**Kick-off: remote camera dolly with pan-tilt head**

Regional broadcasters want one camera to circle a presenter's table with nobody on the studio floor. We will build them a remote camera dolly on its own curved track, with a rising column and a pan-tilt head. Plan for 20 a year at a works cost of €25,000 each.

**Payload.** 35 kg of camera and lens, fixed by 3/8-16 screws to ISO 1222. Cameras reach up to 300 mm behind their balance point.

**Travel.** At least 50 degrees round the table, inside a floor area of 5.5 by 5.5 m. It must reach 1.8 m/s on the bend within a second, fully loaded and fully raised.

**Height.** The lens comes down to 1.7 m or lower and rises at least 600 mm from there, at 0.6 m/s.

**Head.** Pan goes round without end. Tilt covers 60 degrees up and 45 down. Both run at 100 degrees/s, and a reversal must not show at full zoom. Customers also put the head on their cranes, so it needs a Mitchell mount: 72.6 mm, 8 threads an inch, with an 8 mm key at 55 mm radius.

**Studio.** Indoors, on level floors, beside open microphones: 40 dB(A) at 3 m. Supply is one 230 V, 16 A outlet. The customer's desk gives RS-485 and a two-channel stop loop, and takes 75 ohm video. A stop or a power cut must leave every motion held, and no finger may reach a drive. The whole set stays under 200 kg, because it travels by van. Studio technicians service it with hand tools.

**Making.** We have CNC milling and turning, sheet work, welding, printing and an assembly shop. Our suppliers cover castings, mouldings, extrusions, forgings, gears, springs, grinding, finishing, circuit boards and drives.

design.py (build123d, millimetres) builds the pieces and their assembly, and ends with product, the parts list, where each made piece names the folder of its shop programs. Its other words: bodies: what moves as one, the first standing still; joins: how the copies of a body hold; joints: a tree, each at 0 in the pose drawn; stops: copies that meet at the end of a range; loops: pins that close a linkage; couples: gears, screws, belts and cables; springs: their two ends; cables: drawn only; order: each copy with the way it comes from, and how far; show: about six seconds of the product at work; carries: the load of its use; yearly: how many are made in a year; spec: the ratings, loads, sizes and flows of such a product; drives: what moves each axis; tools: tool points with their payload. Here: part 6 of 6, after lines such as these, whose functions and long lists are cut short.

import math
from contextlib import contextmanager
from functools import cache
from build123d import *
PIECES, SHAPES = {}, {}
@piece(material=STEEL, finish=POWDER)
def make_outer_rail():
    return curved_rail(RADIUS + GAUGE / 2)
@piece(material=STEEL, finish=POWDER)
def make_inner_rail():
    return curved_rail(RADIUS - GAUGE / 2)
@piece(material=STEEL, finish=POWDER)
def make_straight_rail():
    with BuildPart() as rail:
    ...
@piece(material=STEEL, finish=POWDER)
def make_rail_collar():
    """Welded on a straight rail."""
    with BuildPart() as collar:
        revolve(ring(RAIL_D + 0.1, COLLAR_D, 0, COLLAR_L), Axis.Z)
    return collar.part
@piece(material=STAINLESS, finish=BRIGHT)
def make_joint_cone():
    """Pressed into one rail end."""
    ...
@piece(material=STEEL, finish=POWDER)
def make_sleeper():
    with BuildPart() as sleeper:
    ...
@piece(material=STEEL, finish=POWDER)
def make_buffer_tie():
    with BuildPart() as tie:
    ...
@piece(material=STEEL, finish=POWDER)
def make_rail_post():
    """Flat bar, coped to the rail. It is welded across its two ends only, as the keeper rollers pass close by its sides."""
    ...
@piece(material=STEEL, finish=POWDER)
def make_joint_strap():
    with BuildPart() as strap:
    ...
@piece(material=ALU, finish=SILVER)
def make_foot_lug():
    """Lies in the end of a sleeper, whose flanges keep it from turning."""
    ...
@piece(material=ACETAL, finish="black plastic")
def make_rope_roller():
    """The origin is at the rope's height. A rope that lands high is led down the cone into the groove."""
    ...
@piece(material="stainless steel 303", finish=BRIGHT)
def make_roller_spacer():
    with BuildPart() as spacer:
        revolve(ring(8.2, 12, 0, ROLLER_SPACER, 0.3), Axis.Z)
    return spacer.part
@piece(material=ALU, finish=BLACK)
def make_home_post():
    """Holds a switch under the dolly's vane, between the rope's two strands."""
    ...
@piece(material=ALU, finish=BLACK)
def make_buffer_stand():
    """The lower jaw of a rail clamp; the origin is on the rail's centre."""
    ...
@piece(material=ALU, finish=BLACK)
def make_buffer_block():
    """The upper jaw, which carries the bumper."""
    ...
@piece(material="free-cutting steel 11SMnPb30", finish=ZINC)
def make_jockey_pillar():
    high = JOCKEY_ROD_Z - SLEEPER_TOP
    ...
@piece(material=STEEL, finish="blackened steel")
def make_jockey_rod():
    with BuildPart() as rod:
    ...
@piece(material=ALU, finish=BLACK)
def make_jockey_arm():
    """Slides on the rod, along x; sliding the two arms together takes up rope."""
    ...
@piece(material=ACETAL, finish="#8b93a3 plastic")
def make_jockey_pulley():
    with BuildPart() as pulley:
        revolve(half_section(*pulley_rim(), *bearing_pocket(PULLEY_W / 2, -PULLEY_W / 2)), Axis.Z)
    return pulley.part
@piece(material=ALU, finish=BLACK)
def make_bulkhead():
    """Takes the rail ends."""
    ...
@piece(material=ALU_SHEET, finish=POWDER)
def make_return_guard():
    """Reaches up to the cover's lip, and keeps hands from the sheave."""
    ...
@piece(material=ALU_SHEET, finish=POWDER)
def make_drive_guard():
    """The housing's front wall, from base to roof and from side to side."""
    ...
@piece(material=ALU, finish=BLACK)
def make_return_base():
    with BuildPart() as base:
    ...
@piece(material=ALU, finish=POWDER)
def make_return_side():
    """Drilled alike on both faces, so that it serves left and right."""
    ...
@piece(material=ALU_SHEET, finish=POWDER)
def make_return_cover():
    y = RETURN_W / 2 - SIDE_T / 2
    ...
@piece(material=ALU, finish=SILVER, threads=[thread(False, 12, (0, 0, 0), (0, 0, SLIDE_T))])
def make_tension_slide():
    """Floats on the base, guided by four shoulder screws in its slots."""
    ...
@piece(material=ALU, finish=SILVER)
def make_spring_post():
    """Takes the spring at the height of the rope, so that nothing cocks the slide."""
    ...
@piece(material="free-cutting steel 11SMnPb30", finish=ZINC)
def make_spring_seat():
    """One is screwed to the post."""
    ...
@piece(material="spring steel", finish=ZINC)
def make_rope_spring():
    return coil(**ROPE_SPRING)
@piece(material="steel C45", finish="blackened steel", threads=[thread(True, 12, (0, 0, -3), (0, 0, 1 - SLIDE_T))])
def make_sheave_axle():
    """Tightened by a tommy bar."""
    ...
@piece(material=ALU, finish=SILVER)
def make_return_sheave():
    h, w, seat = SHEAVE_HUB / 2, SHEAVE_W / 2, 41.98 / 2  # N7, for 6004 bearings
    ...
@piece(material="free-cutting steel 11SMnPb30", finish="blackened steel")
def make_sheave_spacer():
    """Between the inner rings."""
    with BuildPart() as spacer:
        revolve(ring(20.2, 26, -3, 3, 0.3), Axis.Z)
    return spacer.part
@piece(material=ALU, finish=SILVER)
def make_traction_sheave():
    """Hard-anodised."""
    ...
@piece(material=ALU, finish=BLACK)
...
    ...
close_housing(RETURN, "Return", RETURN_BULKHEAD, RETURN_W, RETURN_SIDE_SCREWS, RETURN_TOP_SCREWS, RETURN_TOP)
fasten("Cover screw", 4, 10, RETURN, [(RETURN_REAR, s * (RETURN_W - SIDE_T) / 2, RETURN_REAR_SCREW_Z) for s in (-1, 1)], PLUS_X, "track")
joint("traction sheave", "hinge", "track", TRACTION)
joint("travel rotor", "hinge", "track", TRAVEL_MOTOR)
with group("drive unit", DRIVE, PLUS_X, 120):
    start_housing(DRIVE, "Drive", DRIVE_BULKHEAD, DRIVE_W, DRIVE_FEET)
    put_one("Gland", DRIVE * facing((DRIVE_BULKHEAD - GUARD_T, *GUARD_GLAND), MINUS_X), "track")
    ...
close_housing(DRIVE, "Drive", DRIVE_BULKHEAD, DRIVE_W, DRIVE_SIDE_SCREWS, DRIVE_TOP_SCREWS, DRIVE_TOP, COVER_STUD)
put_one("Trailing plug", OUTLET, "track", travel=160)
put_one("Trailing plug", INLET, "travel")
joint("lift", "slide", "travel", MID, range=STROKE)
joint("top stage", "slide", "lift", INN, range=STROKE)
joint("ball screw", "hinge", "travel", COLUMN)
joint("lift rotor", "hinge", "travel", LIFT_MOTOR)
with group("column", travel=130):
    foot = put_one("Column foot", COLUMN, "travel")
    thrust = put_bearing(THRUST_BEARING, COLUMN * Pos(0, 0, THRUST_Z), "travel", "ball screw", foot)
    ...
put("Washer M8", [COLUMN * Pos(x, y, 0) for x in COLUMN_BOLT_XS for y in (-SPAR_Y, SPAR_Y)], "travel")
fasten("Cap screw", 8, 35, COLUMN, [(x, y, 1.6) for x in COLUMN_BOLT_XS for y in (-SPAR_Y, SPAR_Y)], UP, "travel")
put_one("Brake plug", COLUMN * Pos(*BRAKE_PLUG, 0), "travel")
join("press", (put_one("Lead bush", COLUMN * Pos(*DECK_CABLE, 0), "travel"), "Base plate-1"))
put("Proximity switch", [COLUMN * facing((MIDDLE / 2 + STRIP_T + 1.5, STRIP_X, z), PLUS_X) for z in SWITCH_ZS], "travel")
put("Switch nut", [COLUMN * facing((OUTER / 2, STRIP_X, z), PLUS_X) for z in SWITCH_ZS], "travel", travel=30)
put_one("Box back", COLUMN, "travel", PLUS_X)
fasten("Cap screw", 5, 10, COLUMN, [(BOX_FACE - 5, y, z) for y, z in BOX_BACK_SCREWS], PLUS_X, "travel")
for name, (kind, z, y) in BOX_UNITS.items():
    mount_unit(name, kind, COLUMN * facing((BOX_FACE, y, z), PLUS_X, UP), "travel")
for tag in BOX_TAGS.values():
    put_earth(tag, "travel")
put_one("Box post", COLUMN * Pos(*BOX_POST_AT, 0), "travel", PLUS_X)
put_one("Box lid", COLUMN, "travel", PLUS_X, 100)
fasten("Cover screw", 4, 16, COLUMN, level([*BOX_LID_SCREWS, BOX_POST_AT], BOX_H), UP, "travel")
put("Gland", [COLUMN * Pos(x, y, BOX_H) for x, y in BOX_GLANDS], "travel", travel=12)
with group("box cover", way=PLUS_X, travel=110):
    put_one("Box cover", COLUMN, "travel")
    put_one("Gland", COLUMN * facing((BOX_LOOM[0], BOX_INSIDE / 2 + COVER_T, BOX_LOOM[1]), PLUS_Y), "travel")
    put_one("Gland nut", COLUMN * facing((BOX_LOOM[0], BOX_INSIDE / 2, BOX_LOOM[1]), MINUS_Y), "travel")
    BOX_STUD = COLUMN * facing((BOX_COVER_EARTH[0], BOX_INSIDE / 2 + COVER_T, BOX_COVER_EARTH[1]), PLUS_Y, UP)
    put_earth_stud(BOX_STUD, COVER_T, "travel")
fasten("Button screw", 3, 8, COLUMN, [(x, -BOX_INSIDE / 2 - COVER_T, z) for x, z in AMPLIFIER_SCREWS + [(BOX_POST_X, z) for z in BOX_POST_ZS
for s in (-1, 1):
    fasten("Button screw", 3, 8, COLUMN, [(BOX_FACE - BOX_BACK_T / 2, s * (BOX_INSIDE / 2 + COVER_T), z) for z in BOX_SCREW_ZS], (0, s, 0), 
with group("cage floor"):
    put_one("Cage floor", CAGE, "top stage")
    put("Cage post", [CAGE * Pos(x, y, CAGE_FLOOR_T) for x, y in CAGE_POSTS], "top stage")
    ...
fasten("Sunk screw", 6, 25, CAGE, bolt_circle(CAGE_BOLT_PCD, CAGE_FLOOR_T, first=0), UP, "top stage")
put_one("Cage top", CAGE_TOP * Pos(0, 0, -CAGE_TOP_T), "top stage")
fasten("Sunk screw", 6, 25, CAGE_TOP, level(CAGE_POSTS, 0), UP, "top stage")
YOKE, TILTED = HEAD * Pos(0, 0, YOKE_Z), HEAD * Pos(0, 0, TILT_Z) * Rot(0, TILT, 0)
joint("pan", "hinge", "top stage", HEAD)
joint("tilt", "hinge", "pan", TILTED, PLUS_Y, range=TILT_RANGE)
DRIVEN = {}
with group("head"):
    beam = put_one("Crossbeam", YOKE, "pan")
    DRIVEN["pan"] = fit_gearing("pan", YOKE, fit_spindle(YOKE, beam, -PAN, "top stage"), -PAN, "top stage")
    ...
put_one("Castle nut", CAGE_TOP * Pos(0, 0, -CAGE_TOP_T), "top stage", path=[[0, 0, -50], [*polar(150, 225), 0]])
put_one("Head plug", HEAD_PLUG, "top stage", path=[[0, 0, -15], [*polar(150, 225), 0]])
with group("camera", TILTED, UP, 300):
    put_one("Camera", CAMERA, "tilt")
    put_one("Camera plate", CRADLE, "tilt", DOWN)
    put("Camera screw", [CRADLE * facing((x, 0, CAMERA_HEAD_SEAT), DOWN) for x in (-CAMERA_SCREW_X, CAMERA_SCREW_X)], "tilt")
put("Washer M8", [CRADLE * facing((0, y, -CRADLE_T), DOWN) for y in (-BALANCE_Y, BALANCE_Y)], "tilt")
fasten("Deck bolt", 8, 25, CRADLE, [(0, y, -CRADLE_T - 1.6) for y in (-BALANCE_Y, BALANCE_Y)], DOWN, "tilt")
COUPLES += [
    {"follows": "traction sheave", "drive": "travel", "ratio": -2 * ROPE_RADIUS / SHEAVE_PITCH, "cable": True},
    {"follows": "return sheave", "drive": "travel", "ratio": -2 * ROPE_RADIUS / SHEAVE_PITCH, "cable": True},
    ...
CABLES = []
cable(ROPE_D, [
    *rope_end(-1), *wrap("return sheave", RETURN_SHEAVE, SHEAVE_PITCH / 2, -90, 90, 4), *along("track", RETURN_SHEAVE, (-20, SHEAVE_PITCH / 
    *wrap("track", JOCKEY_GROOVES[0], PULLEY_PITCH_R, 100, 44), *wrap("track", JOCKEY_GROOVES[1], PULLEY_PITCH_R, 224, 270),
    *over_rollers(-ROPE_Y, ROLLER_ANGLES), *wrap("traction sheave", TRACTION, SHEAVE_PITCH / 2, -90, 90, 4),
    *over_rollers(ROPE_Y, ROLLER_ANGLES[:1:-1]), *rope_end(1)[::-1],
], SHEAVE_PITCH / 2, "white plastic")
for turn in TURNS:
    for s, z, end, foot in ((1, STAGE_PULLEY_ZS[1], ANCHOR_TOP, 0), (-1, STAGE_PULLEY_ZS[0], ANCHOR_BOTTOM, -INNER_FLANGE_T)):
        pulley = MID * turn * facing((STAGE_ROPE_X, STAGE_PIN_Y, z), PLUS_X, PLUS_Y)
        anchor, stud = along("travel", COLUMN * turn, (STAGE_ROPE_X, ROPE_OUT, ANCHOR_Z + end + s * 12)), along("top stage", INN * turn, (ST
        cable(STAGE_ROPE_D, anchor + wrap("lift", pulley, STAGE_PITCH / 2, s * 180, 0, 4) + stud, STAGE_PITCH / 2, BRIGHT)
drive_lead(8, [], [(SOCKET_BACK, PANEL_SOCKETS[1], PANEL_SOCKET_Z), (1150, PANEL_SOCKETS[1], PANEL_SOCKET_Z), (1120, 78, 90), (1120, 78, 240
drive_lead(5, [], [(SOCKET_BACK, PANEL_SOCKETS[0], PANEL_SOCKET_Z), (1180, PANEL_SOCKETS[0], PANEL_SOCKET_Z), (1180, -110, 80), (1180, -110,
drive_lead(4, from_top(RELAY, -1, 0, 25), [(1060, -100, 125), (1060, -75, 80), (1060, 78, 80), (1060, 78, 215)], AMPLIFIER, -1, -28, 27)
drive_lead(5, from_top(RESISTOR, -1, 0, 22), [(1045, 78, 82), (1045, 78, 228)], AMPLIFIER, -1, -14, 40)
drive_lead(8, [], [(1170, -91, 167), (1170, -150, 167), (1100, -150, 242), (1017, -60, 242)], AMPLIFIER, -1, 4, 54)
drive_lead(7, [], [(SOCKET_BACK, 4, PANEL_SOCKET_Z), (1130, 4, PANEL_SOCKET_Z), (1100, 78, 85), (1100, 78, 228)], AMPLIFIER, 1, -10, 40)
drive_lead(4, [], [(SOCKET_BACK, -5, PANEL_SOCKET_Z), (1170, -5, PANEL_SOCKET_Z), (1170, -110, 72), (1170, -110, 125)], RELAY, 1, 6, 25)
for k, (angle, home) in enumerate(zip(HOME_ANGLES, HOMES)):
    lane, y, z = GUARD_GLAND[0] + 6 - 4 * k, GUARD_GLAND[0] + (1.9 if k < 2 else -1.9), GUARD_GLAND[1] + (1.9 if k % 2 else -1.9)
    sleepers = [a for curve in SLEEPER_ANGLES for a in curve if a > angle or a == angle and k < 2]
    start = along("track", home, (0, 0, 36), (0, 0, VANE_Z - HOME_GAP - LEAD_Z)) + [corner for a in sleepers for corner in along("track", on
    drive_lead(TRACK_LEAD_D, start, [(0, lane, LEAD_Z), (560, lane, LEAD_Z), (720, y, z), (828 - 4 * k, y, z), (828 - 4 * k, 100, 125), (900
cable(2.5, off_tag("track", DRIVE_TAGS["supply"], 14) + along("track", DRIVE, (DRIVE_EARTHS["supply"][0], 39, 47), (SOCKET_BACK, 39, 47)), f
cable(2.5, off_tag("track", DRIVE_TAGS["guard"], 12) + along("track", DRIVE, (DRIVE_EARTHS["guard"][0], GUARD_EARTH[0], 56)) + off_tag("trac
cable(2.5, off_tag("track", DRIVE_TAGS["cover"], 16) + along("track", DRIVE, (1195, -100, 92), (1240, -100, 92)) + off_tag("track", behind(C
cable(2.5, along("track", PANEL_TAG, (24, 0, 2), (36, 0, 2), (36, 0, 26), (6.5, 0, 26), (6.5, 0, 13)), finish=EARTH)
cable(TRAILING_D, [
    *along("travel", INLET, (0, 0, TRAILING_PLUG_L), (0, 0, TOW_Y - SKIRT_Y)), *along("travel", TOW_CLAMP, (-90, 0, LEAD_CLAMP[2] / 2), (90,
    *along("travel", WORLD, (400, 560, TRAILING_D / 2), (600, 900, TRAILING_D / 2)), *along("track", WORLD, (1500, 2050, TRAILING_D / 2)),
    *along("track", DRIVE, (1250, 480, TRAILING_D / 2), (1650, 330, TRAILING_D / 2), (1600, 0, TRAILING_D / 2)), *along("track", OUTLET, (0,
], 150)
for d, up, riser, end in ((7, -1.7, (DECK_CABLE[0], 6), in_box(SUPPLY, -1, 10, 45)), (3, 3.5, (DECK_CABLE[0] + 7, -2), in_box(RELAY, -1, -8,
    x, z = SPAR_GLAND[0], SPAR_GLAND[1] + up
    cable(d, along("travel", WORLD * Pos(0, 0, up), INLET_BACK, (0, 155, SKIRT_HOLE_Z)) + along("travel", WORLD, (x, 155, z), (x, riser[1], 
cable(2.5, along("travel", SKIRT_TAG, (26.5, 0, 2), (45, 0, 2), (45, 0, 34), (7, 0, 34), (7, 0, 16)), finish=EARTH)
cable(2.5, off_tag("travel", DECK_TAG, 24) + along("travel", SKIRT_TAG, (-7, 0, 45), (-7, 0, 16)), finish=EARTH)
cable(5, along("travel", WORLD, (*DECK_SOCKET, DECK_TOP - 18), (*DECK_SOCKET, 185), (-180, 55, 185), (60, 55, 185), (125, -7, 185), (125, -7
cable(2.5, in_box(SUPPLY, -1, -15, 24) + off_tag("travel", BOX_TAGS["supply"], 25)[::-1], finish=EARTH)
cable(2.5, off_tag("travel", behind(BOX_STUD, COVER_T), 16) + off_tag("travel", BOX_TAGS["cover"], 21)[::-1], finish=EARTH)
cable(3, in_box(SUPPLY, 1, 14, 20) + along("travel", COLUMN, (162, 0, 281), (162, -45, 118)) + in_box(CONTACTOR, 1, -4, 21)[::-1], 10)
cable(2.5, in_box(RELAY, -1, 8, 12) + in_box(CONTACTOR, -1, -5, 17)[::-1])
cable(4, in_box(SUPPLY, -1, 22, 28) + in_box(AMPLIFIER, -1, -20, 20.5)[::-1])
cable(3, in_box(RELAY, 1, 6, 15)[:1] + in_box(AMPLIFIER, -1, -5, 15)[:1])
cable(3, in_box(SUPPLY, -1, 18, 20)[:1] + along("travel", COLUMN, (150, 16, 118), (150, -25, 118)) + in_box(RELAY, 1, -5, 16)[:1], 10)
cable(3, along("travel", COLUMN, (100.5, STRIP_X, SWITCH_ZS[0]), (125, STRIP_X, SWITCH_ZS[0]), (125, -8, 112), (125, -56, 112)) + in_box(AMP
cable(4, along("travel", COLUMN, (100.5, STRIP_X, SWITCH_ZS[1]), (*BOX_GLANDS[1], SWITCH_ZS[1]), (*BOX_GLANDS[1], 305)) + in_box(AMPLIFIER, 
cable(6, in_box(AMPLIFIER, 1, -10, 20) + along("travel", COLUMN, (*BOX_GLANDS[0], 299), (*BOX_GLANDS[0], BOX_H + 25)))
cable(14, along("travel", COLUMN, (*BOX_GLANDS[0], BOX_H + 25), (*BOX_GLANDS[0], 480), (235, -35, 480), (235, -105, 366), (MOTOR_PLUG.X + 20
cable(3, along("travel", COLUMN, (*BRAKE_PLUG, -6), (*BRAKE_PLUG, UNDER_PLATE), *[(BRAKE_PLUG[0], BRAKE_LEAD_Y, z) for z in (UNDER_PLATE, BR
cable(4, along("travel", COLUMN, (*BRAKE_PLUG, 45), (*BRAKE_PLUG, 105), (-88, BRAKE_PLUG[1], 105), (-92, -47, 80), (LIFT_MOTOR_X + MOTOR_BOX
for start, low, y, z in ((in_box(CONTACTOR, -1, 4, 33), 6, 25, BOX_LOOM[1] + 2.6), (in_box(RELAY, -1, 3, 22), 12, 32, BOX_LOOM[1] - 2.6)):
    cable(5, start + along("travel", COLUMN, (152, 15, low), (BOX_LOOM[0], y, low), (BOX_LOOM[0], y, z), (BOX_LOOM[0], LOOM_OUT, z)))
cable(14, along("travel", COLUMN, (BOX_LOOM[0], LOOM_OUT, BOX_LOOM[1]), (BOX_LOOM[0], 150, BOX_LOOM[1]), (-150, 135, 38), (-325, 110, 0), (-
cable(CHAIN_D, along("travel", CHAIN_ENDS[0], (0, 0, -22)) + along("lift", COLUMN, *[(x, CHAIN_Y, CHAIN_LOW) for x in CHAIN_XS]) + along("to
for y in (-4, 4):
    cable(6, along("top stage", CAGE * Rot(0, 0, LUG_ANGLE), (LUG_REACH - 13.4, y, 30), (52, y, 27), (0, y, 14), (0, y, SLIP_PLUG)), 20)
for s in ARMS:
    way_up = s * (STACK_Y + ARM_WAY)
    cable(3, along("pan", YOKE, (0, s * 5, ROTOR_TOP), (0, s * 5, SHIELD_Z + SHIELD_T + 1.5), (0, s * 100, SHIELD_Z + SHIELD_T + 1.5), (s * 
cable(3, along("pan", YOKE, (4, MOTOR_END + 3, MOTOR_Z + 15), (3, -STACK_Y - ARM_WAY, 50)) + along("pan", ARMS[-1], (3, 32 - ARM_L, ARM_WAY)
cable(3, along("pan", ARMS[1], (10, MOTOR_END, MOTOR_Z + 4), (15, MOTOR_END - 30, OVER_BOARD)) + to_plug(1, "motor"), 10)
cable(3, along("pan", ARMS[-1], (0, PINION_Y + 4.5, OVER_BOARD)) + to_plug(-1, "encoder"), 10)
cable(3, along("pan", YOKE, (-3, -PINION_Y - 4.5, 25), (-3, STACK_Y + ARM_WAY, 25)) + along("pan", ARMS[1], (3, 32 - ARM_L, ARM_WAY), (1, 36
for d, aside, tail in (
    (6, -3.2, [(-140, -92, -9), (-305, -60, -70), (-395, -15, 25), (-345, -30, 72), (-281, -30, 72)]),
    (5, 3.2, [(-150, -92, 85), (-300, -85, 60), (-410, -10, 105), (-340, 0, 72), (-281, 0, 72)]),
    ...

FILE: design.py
def copies(name):
    return [place * SHAPES[name]() for place in PLACES[name]]


if __name__ == "__main__":
    assembly = Compound(children=[
        *copies("Outer rail"),  # Outer rail
        *copies("Inner rail"),  # Inner rail
        *copies("Rail post"),  # Rail post
        *copies("Sleeper"),  # Sleeper
        *copies("Joint cone"),  # Joint cone
        *copies("Foot lug"),  # Foot lug
        *copies("Roller spacer"),  # Roller spacer
        *copies("Rope roller"),  # Rope roller
        *copies("Home post"),  # Home post
        *copies("Deck"),  # Deck
        *copies("Spar"),  # Spar
        *copies("Rope horn"),  # Rope horn
        *copies("Tow drum"),  # Tow drum
        *copies("Drum sleeve"),  # Drum sleeve
        *copies("Rope drum"),  # Rope drum
        *copies("Switch vane"),  # Switch vane
        *copies("Rib"),  # Rib
        *copies("Skirt"),  # Skirt
        *copies("Tow arm"),  # Tow arm
        *copies("Axle"),  # Axle
        *copies("Bogie beam"),  # Bogie beam
        *copies("Bogie head"),  # Bogie head
        *copies("Wheel spacer"),  # Wheel spacer
        *copies("Wheel"),  # Wheel
        *copies("Keeper"),  # Keeper
        *copies("Keeper spacer"),  # Keeper spacer
        *copies("Axle cap"),  # Axle cap
        *copies("Floating head"),  # Floating head
        *copies("Straight rail"),  # Straight rail
        *copies("Rail collar"),  # Rail collar
        *copies("Buffer stand"),  # Buffer stand
        *copies("Buffer block"),  # Buffer block
        *copies("Buffer tie"),  # Buffer tie
        *copies("Jockey pillar"),  # Jockey pillar
        *copies("Jockey arm"),  # Jockey arm
        *copies("Jockey rod"),  # Jockey rod
        *copies("Jockey pulley"),  # Jockey pulley
        *copies("Joint strap"),  # Joint strap
        *copies("Return base"),  # Return base
        *copies("Bulkhead"),  # Bulkhead
        *copies("Return guard"),  # Return guard
        *copies("Tension slide"),  # Tension slide
        *copies("Spring post"),  # Spring post
        *copies("Spring seat"),  # Spring seat
        *copies("Rope spring"),  # Rope spring
        *copies("Sheave axle"),  # Sheave axle
        *copies("Return sheave"),  # Return sheave
        *copies("Sheave spacer"),  # Sheave spacer
        *copies("Return side"),  # Return side
        *copies("Return cover"),  # Return cover
        *copies("Drive base"),  # Drive base
        *copies("Drive guard"),  # Drive guard
        *copies("Bridge pillar"),  # Bridge pillar
        *copies("Gear bridge"),  # Gear bridge
        *copies("Traction sheave"),  # Traction sheave
        *copies("Socket panel"),  # Socket panel
        *copies("Drive side"),  # Drive side
        *copies("Drive cover"),  # Drive cover
        *copies("Column foot"),  # Column foot
        *copies("Bearing retainer"),  # Bearing retainer
        *copies("Nut block"),  # Nut block
        *copies("Base plate"),  # Base plate
        *copies("Middle tube"),  # Middle tube
        *copies("Middle foot pad"),  # Middle foot pad
        *copies("Guide strip"),  # Guide strip
        *copies("Stage pulley"),  # Stage pulley
        *copies("Pulley pin"),  # Pulley pin
        *copies("Inner foot"),  # Inner foot
        *copies("Inner tube"),  # Inner tube
        *copies("Foot shim"),  # Foot shim
        *copies("Foot bearing"),  # Foot bearing
        *copies("Outer tube"),  # Outer tube
        *copies("Guide stud"),  # Guide stud
        *copies("Guide pad"),  # Guide pad
        *copies("Stud nut"),  # Stud nut
        *copies("Belt case"),  # Belt case
        *copies("Return anchor"),  # Return anchor
        *copies("Rope anchor"),  # Rope anchor
        *copies("Outer bearing"),  # Outer bearing
        *copies("Rope keeper"),  # Rope keeper
        *copies("Mouth shim"),  # Mouth shim
        *copies("Middle bearing"),  # Middle bearing
        *copies("Top block"),  # Top block
        *copies("Chain arm"),  # Chain arm
        *copies("Box back"),  # Box back
        *copies("Box post"),  # Box post
        *copies("Box lid"),  # Box lid
        *copies("Box cover"),  # Box cover
        *copies("Cage floor"),  # Cage floor
        *copies("Cage post"),  # Cage post
        *copies("Chain lug"),  # Chain lug
        *copies("Cage top"),  # Cage top
        *copies("Crossbeam"),  # Crossbeam
        *copies("Spindle spacer"),  # Spindle spacer
        *copies("Spindle"),  # Spindle
        *copies("Pinion"),  # Pinion
        *copies("Axis gear"),  # Axis gear
        *copies("Gear spring"),  # Gear spring
        *copies("Gear leaf"),  # Gear leaf
        *copies("Gear shield"),  # Gear shield
        *copies("Arm"),  # Arm
        *copies("Cradle clamp"),  # Cradle clamp
        *copies("Axis board"),  # Axis board
        *copies("Head base"),  # Head base
        *copies("Crossbeam lid"),  # Crossbeam lid
        *copies("Arm cover"),  # Arm cover
        *copies("Gear cover"),  # Gear cover
        *copies("Lead cover"),  # Lead cover
        *copies("Cradle"),  # Cradle
        *copies("Cradle rod"),  # Cradle rod
        *copies("Rod cap"),  # Rod cap
        *copies("Castle nut"),  # Castle nut
        *copies("Camera plate"),  # Camera plate
        *copies("Cover screw M8x16"),  # Cover screw M8x16
        *copies("Nut M10"),  # Nut M10
        *copies("Foot spindle"),  # Foot spindle
        *copies("Foot pad"),  # Foot pad
        *copies("Wheel bearing outer ring"),  # Wheel bearing outer ring
        *copies("Wheel bearing inner ring"),  # Wheel bearing inner ring
        *copies("Circlip"),  # Circlip
        *copies("Button screw M8x30"),  # Button screw M8x30
        *copies("Lock nut M8"),  # Lock nut M8
        *copies("Proximity switch"),  # Proximity switch
        *copies("Switch nut"),  # Switch nut
        *copies("Sunk screw M8x20"),  # Sunk screw M8x20
        *copies("Washer M8"),  # Washer M8
        *copies("Deck bolt M8x20"),  # Deck bolt M8x20
        *copies("Washer M6"),  # Washer M6
        *copies("Cover screw M6x30"),  # Cover screw M6x30
        *copies("Sunk screw M8x25"),  # Sunk screw M8x25
        *copies("Gland"),  # Gland
        *copies("Cover screw M5x12"),  # Cover screw M5x12
        *copies("Earth tag"),  # Earth tag
        *copies("Cap screw M4x8"),  # Cap screw M4x8
        *copies("Sunk screw M6x20"),  # Sunk screw M6x20
        *copies("Deck handle"),  # Deck handle
        *copies("Button screw M5x10"),  # Button screw M5x10
        *copies("Control socket"),  # Control socket
        *copies("Dolly inlet"),  # Dolly inlet
        *copies("Earth tag M25"),  # Earth tag M25
        *copies("Inlet nut"),  # Inlet nut
        *copies("Cover screw M4x10"),  # Cover screw M4x10
        *copies("Lead clamp"),  # Lead clamp
        *copies("Cap screw M5x25"),  # Cap screw M5x25
        *copies("Set screw M6x10"),  # Set screw M6x10
        *copies("King bush"),  # King bush
        *copies("Axle bush"),  # Axle bush
        *copies("King washer"),  # King washer
        *copies("King pin"),  # King pin
        *copies("Button screw M8x35"),  # Button screw M8x35
        *copies("Cap screw M6x20"),  # Cap screw M6x20
        *copies("Keeper roller outer ring"),  # Keeper roller outer ring
        *copies("Keeper roller inner ring"),  # Keeper roller inner ring
        *copies("Keeper washer"),  # Keeper washer
        *copies("Button screw M8x25"),  # Button screw M8x25
        *copies("Ball bush"),  # Ball bush
        *copies("Cap screw M6x30"),  # Cap screw M6x30
        *copies("Cap screw M8x20"),  # Cap screw M8x20
        *copies("Bumper"),  # Bumper
        *copies("Cover screw M6x20"),  # Cover screw M6x20
        *copies("Set screw M6x8"),  # Set screw M6x8
        *copies("Set screw M8x12"),  # Set screw M8x12
        *copies("Sunk screw M6x25"),  # Sunk screw M6x25
        *copies("Housing foot"),  # Housing foot
        *copies("Sunk screw M8x35"),  # Sunk screw M8x35
        *copies("Slide screw"),  # Slide screw
        *copies("Jack nut"),  # Jack nut
        *copies("Jack screw"),  # Jack screw
        *copies("Sheave bearing outer ring"),  # Sheave bearing outer ring
        *copies("Sheave bearing inner ring"),  # Sheave bearing inner ring
        *copies("Axle washer"),  # Axle washer
        *copies("Cap screw M8x16"),  # Cap screw M8x16
        *copies("Set screw M8x16"),  # Set screw M8x16
        *copies("Cover screw M5x20"),  # Cover screw M5x20
        *copies("Gland nut"),  # Gland nut
        *copies("Nut M4"),  # Nut M4
        *copies("Gearbox"),  # Gearbox
        *copies("Gearbox output"),  # Gearbox output
        *copies("Gearbox input"),  # Gearbox input
        *copies("Cap screw M8x25"),  # Cap screw M8x25
        *copies("End washer"),  # End washer
        *copies("Travel motor"),  # Travel motor
        *copies("Travel rotor"),  # Travel rotor
        *copies("Travel amplifier"),  # Travel amplifier
        *copies("Cap screw M4x12"),  # Cap screw M4x12
        *copies("Safety relay"),  # Safety relay
        *copies("Braking resistor"),  # Braking resistor
        *copies("Mains inlet"),  # Mains inlet
        *copies("Earth tag M20"),  # Earth tag M20
        *copies("Mains nut"),  # Mains nut
        *copies("Dolly outlet"),  # Dolly outlet
        *copies("Cover screw M4x12"),  # Cover screw M4x12
        *copies("Trailing plug"),  # Trailing plug
        *copies("Thrust bearing outer ring"),  # Thrust bearing outer ring
        *copies("Thrust bearing inner ring"),  # Thrust bearing inner ring
        *copies("Sunk screw M4x12"),  # Sunk screw M4x12
        *copies("Lift buffer"),  # Lift buffer
        *copies("Ball screw"),  # Ball screw
        *copies("Ball nut"),  # Ball nut
        *copies("Cap screw M5x20"),  # Cap screw M5x20
        *copies("Top buffer"),  # Top buffer
        *copies("Bearing nut"),  # Bearing nut
        *copies("Sunk screw M8x30"),  # Sunk screw M8x30
        *copies("Button screw M5x16"),  # Button screw M5x16
        *copies("Sunk screw M3x8"),  # Sunk screw M3x8
        *copies("Rope stud"),  # Rope stud
        *copies("Button screw M8x16"),  # Button screw M8x16
        *copies("Button screw M5x6"),  # Button screw M5x6
        *copies("Lift motor"),  # Lift motor
        *copies("Lift rotor"),  # Lift rotor
        *copies("Thick washer"),  # Thick washer
        *copies("Cover screw M6x25"),  # Cover screw M6x25
        *copies("Motor plug"),  # Motor plug
        *copies("Screw pulley"),  # Screw pulley
        *copies("Set screw M4x10"),  # Set screw M4x10
        *copies("Motor pulley"),  # Motor pulley
        *copies("Set screw M4x6"),  # Set screw M4x6
        *copies("Lift belt"),  # Lift belt
        *copies("Cap screw M4x40"),  # Cap screw M4x40
        *copies("Screw brake"),  # Screw brake
        *copies("Brake hub"),  # Brake hub
        *copies("Button screw M6x16"),  # Button screw M6x16
        *copies("Button screw M4x14"),  # Button screw M4x14
        *copies("Button screw M4x12"),  # Button screw M4x12
        *copies("Cap screw M5x16"),  # Cap screw M5x16
        *copies("Chain end"),  # Chain end
        *copies("Cap screw M8x35"),  # Cap screw M8x35
        *copies("Brake plug"),  # Brake plug
        *copies("Lead bush"),  # Lead bush
        *copies("Cap screw M5x10"),  # Cap screw M5x10
        *copies("Lift amplifier"),  # Lift amplifier
        *copies("Power supply"),  # Power supply
        *copies("Contactor"),  # Contactor
        *copies("Cover screw M4x16"),  # Cover screw M4x16
        *copies("Button screw M3x8"),  # Button screw M3x8
        *copies("Cap screw M5x12"),  # Cap screw M5x12
        *copies("Axis bearing outer ring"),  # Axis bearing outer ring
        *copies("Axis bearing inner ring"),  # Axis bearing inner ring
        *copies("Dowel 4x12"),  # Dowel 4x12
        *copies("Gearmotor"),  # Gearmotor
        *copies("Gearmotor shaft"),  # Gearmotor shaft
        *copies("Cap screw M3x8"),  # Cap screw M3x8
        *copies("Pinion washer"),  # Pinion washer
        *copies("Read head"),  # Read head
        *copies("Leaf screw"),  # Leaf screw
        *copies("Pan ring"),  # Pan ring
        *copies("Shield post"),  # Shield post
        *copies("Tilt stop"),  # Tilt stop
        *copies("Cap screw M3x6"),  # Cap screw M3x6
        *copies("Dowel 5x16"),  # Dowel 5x16
        *copies("Cap screw M6x40"),  # Cap screw M6x40
        *copies("Encoder ring"),  # Encoder ring
        *copies("Cover screw M5x16"),  # Cover screw M5x16
        *copies("Dowel 8x16"),  # Dowel 8x16
        *copies("Slip ring"),  # Slip ring
        *copies("Slip rotor"),  # Slip rotor
        *copies("Lead sleeve"),  # Lead sleeve
        *copies("Grommet"),  # Grommet
        *copies("Tie saddle"),  # Tie saddle
        *copies("Button screw M3x10"),  # Button screw M3x10
        *copies("Cap screw M3x12"),  # Cap screw M3x12
        *copies("Cover screw M8x25"),  # Cover screw M8x25
        *copies("Wing screw"),  # Wing screw
        *copies("Rod washer"),  # Rod washer
        *copies("Button screw M6x12"),  # Button screw M6x12
        *copies("Head plug"),  # Head plug
        *copies("Camera"),  # Camera
        *copies("Camera screw"),  # Camera screw
        *copies("Deck bolt M8x25"),  # Deck bolt M8x25
    ])

product = {
    "name": "Remote camera dolly with telescopic column and pan-tilt head",
    "yearly": 20,
    "pieces": {name: PIECES[name] for name in PLACES},
    "bodies": BODIES,
    "joins": JOINS,
    "joints": JOINTS,
    "loops": LOOPS,
    "stops": STOPS,
    "springs": SPRINGS,
    "couples": COUPLES,
    "drives": [
        # 6.4 N m x 10 x 0.92 on a 150 sheave could pull 785 N; the amplifier is set to 400 N, 500 at peak, inside the rope's grip. 3000 rpm is
        # 2.4 m/s. With 35 kg and the column up, the inner wheels unload at 1.2 m/s2 sideways, which is 1.7 m/s on this curve, and the rear
        # ones at 4.3 m/s2 along it; beyond that the keepers hold the dolly down, with 160 N at 2 m/s
        {"joint": "travel", "by": ["Travel motor-1", "Travel rotor-1"], "rated": 990, "peak": 1240, "speed": 105, "brake": True},
        # 3.2 N m x 2.5 on a lead of 20, at 0.86; the top moves twice as far and as fast
        {"joint": "lift", "by": ["Lift motor-1", "Lift rotor-1"], "rated": 2150, "peak": 6400, "speed": 375, "brake": True},
        # 4.6 N m x 5 x 0.97
        *[{"joint": axis, "by": by, "rated": 22, "peak": 45, "speed": 120, "brake": True} for axis, by in DRIVEN.items()],
    ],
    "tools": [{"on": "Camera plate-1", "at": spot(TILTED, 0, 0, 0), "payload_kg": 35}],
    "carries": [{"on": ["Camera plate-1"], "newtons": 275}],  # 35 kg less the camera
    "cables": CABLES,
    "order": ORDER[0],
    "show": [
        {"move": {"lift": -200, "pan": -70, "tilt": -20}, "seconds": 1.5},
        {"move": {"travel": 45, "pan": -160, **{wheel: round(45 * turns) for wheel, turns in WHEEL_TURNS.items()}}, "seconds": 2.5},
        {"move": {"lift": 0, "tilt": 20}, "seconds": 1},
        {"move": {"travel": 0, "pan": 0, "tilt": 0, **dict.fromkeys(WHEEL_TURNS, 0)}, "seconds": 2.5},
    ],
    "spec": {"grams": 180000, "volts": 230, "watts": 3300},
}
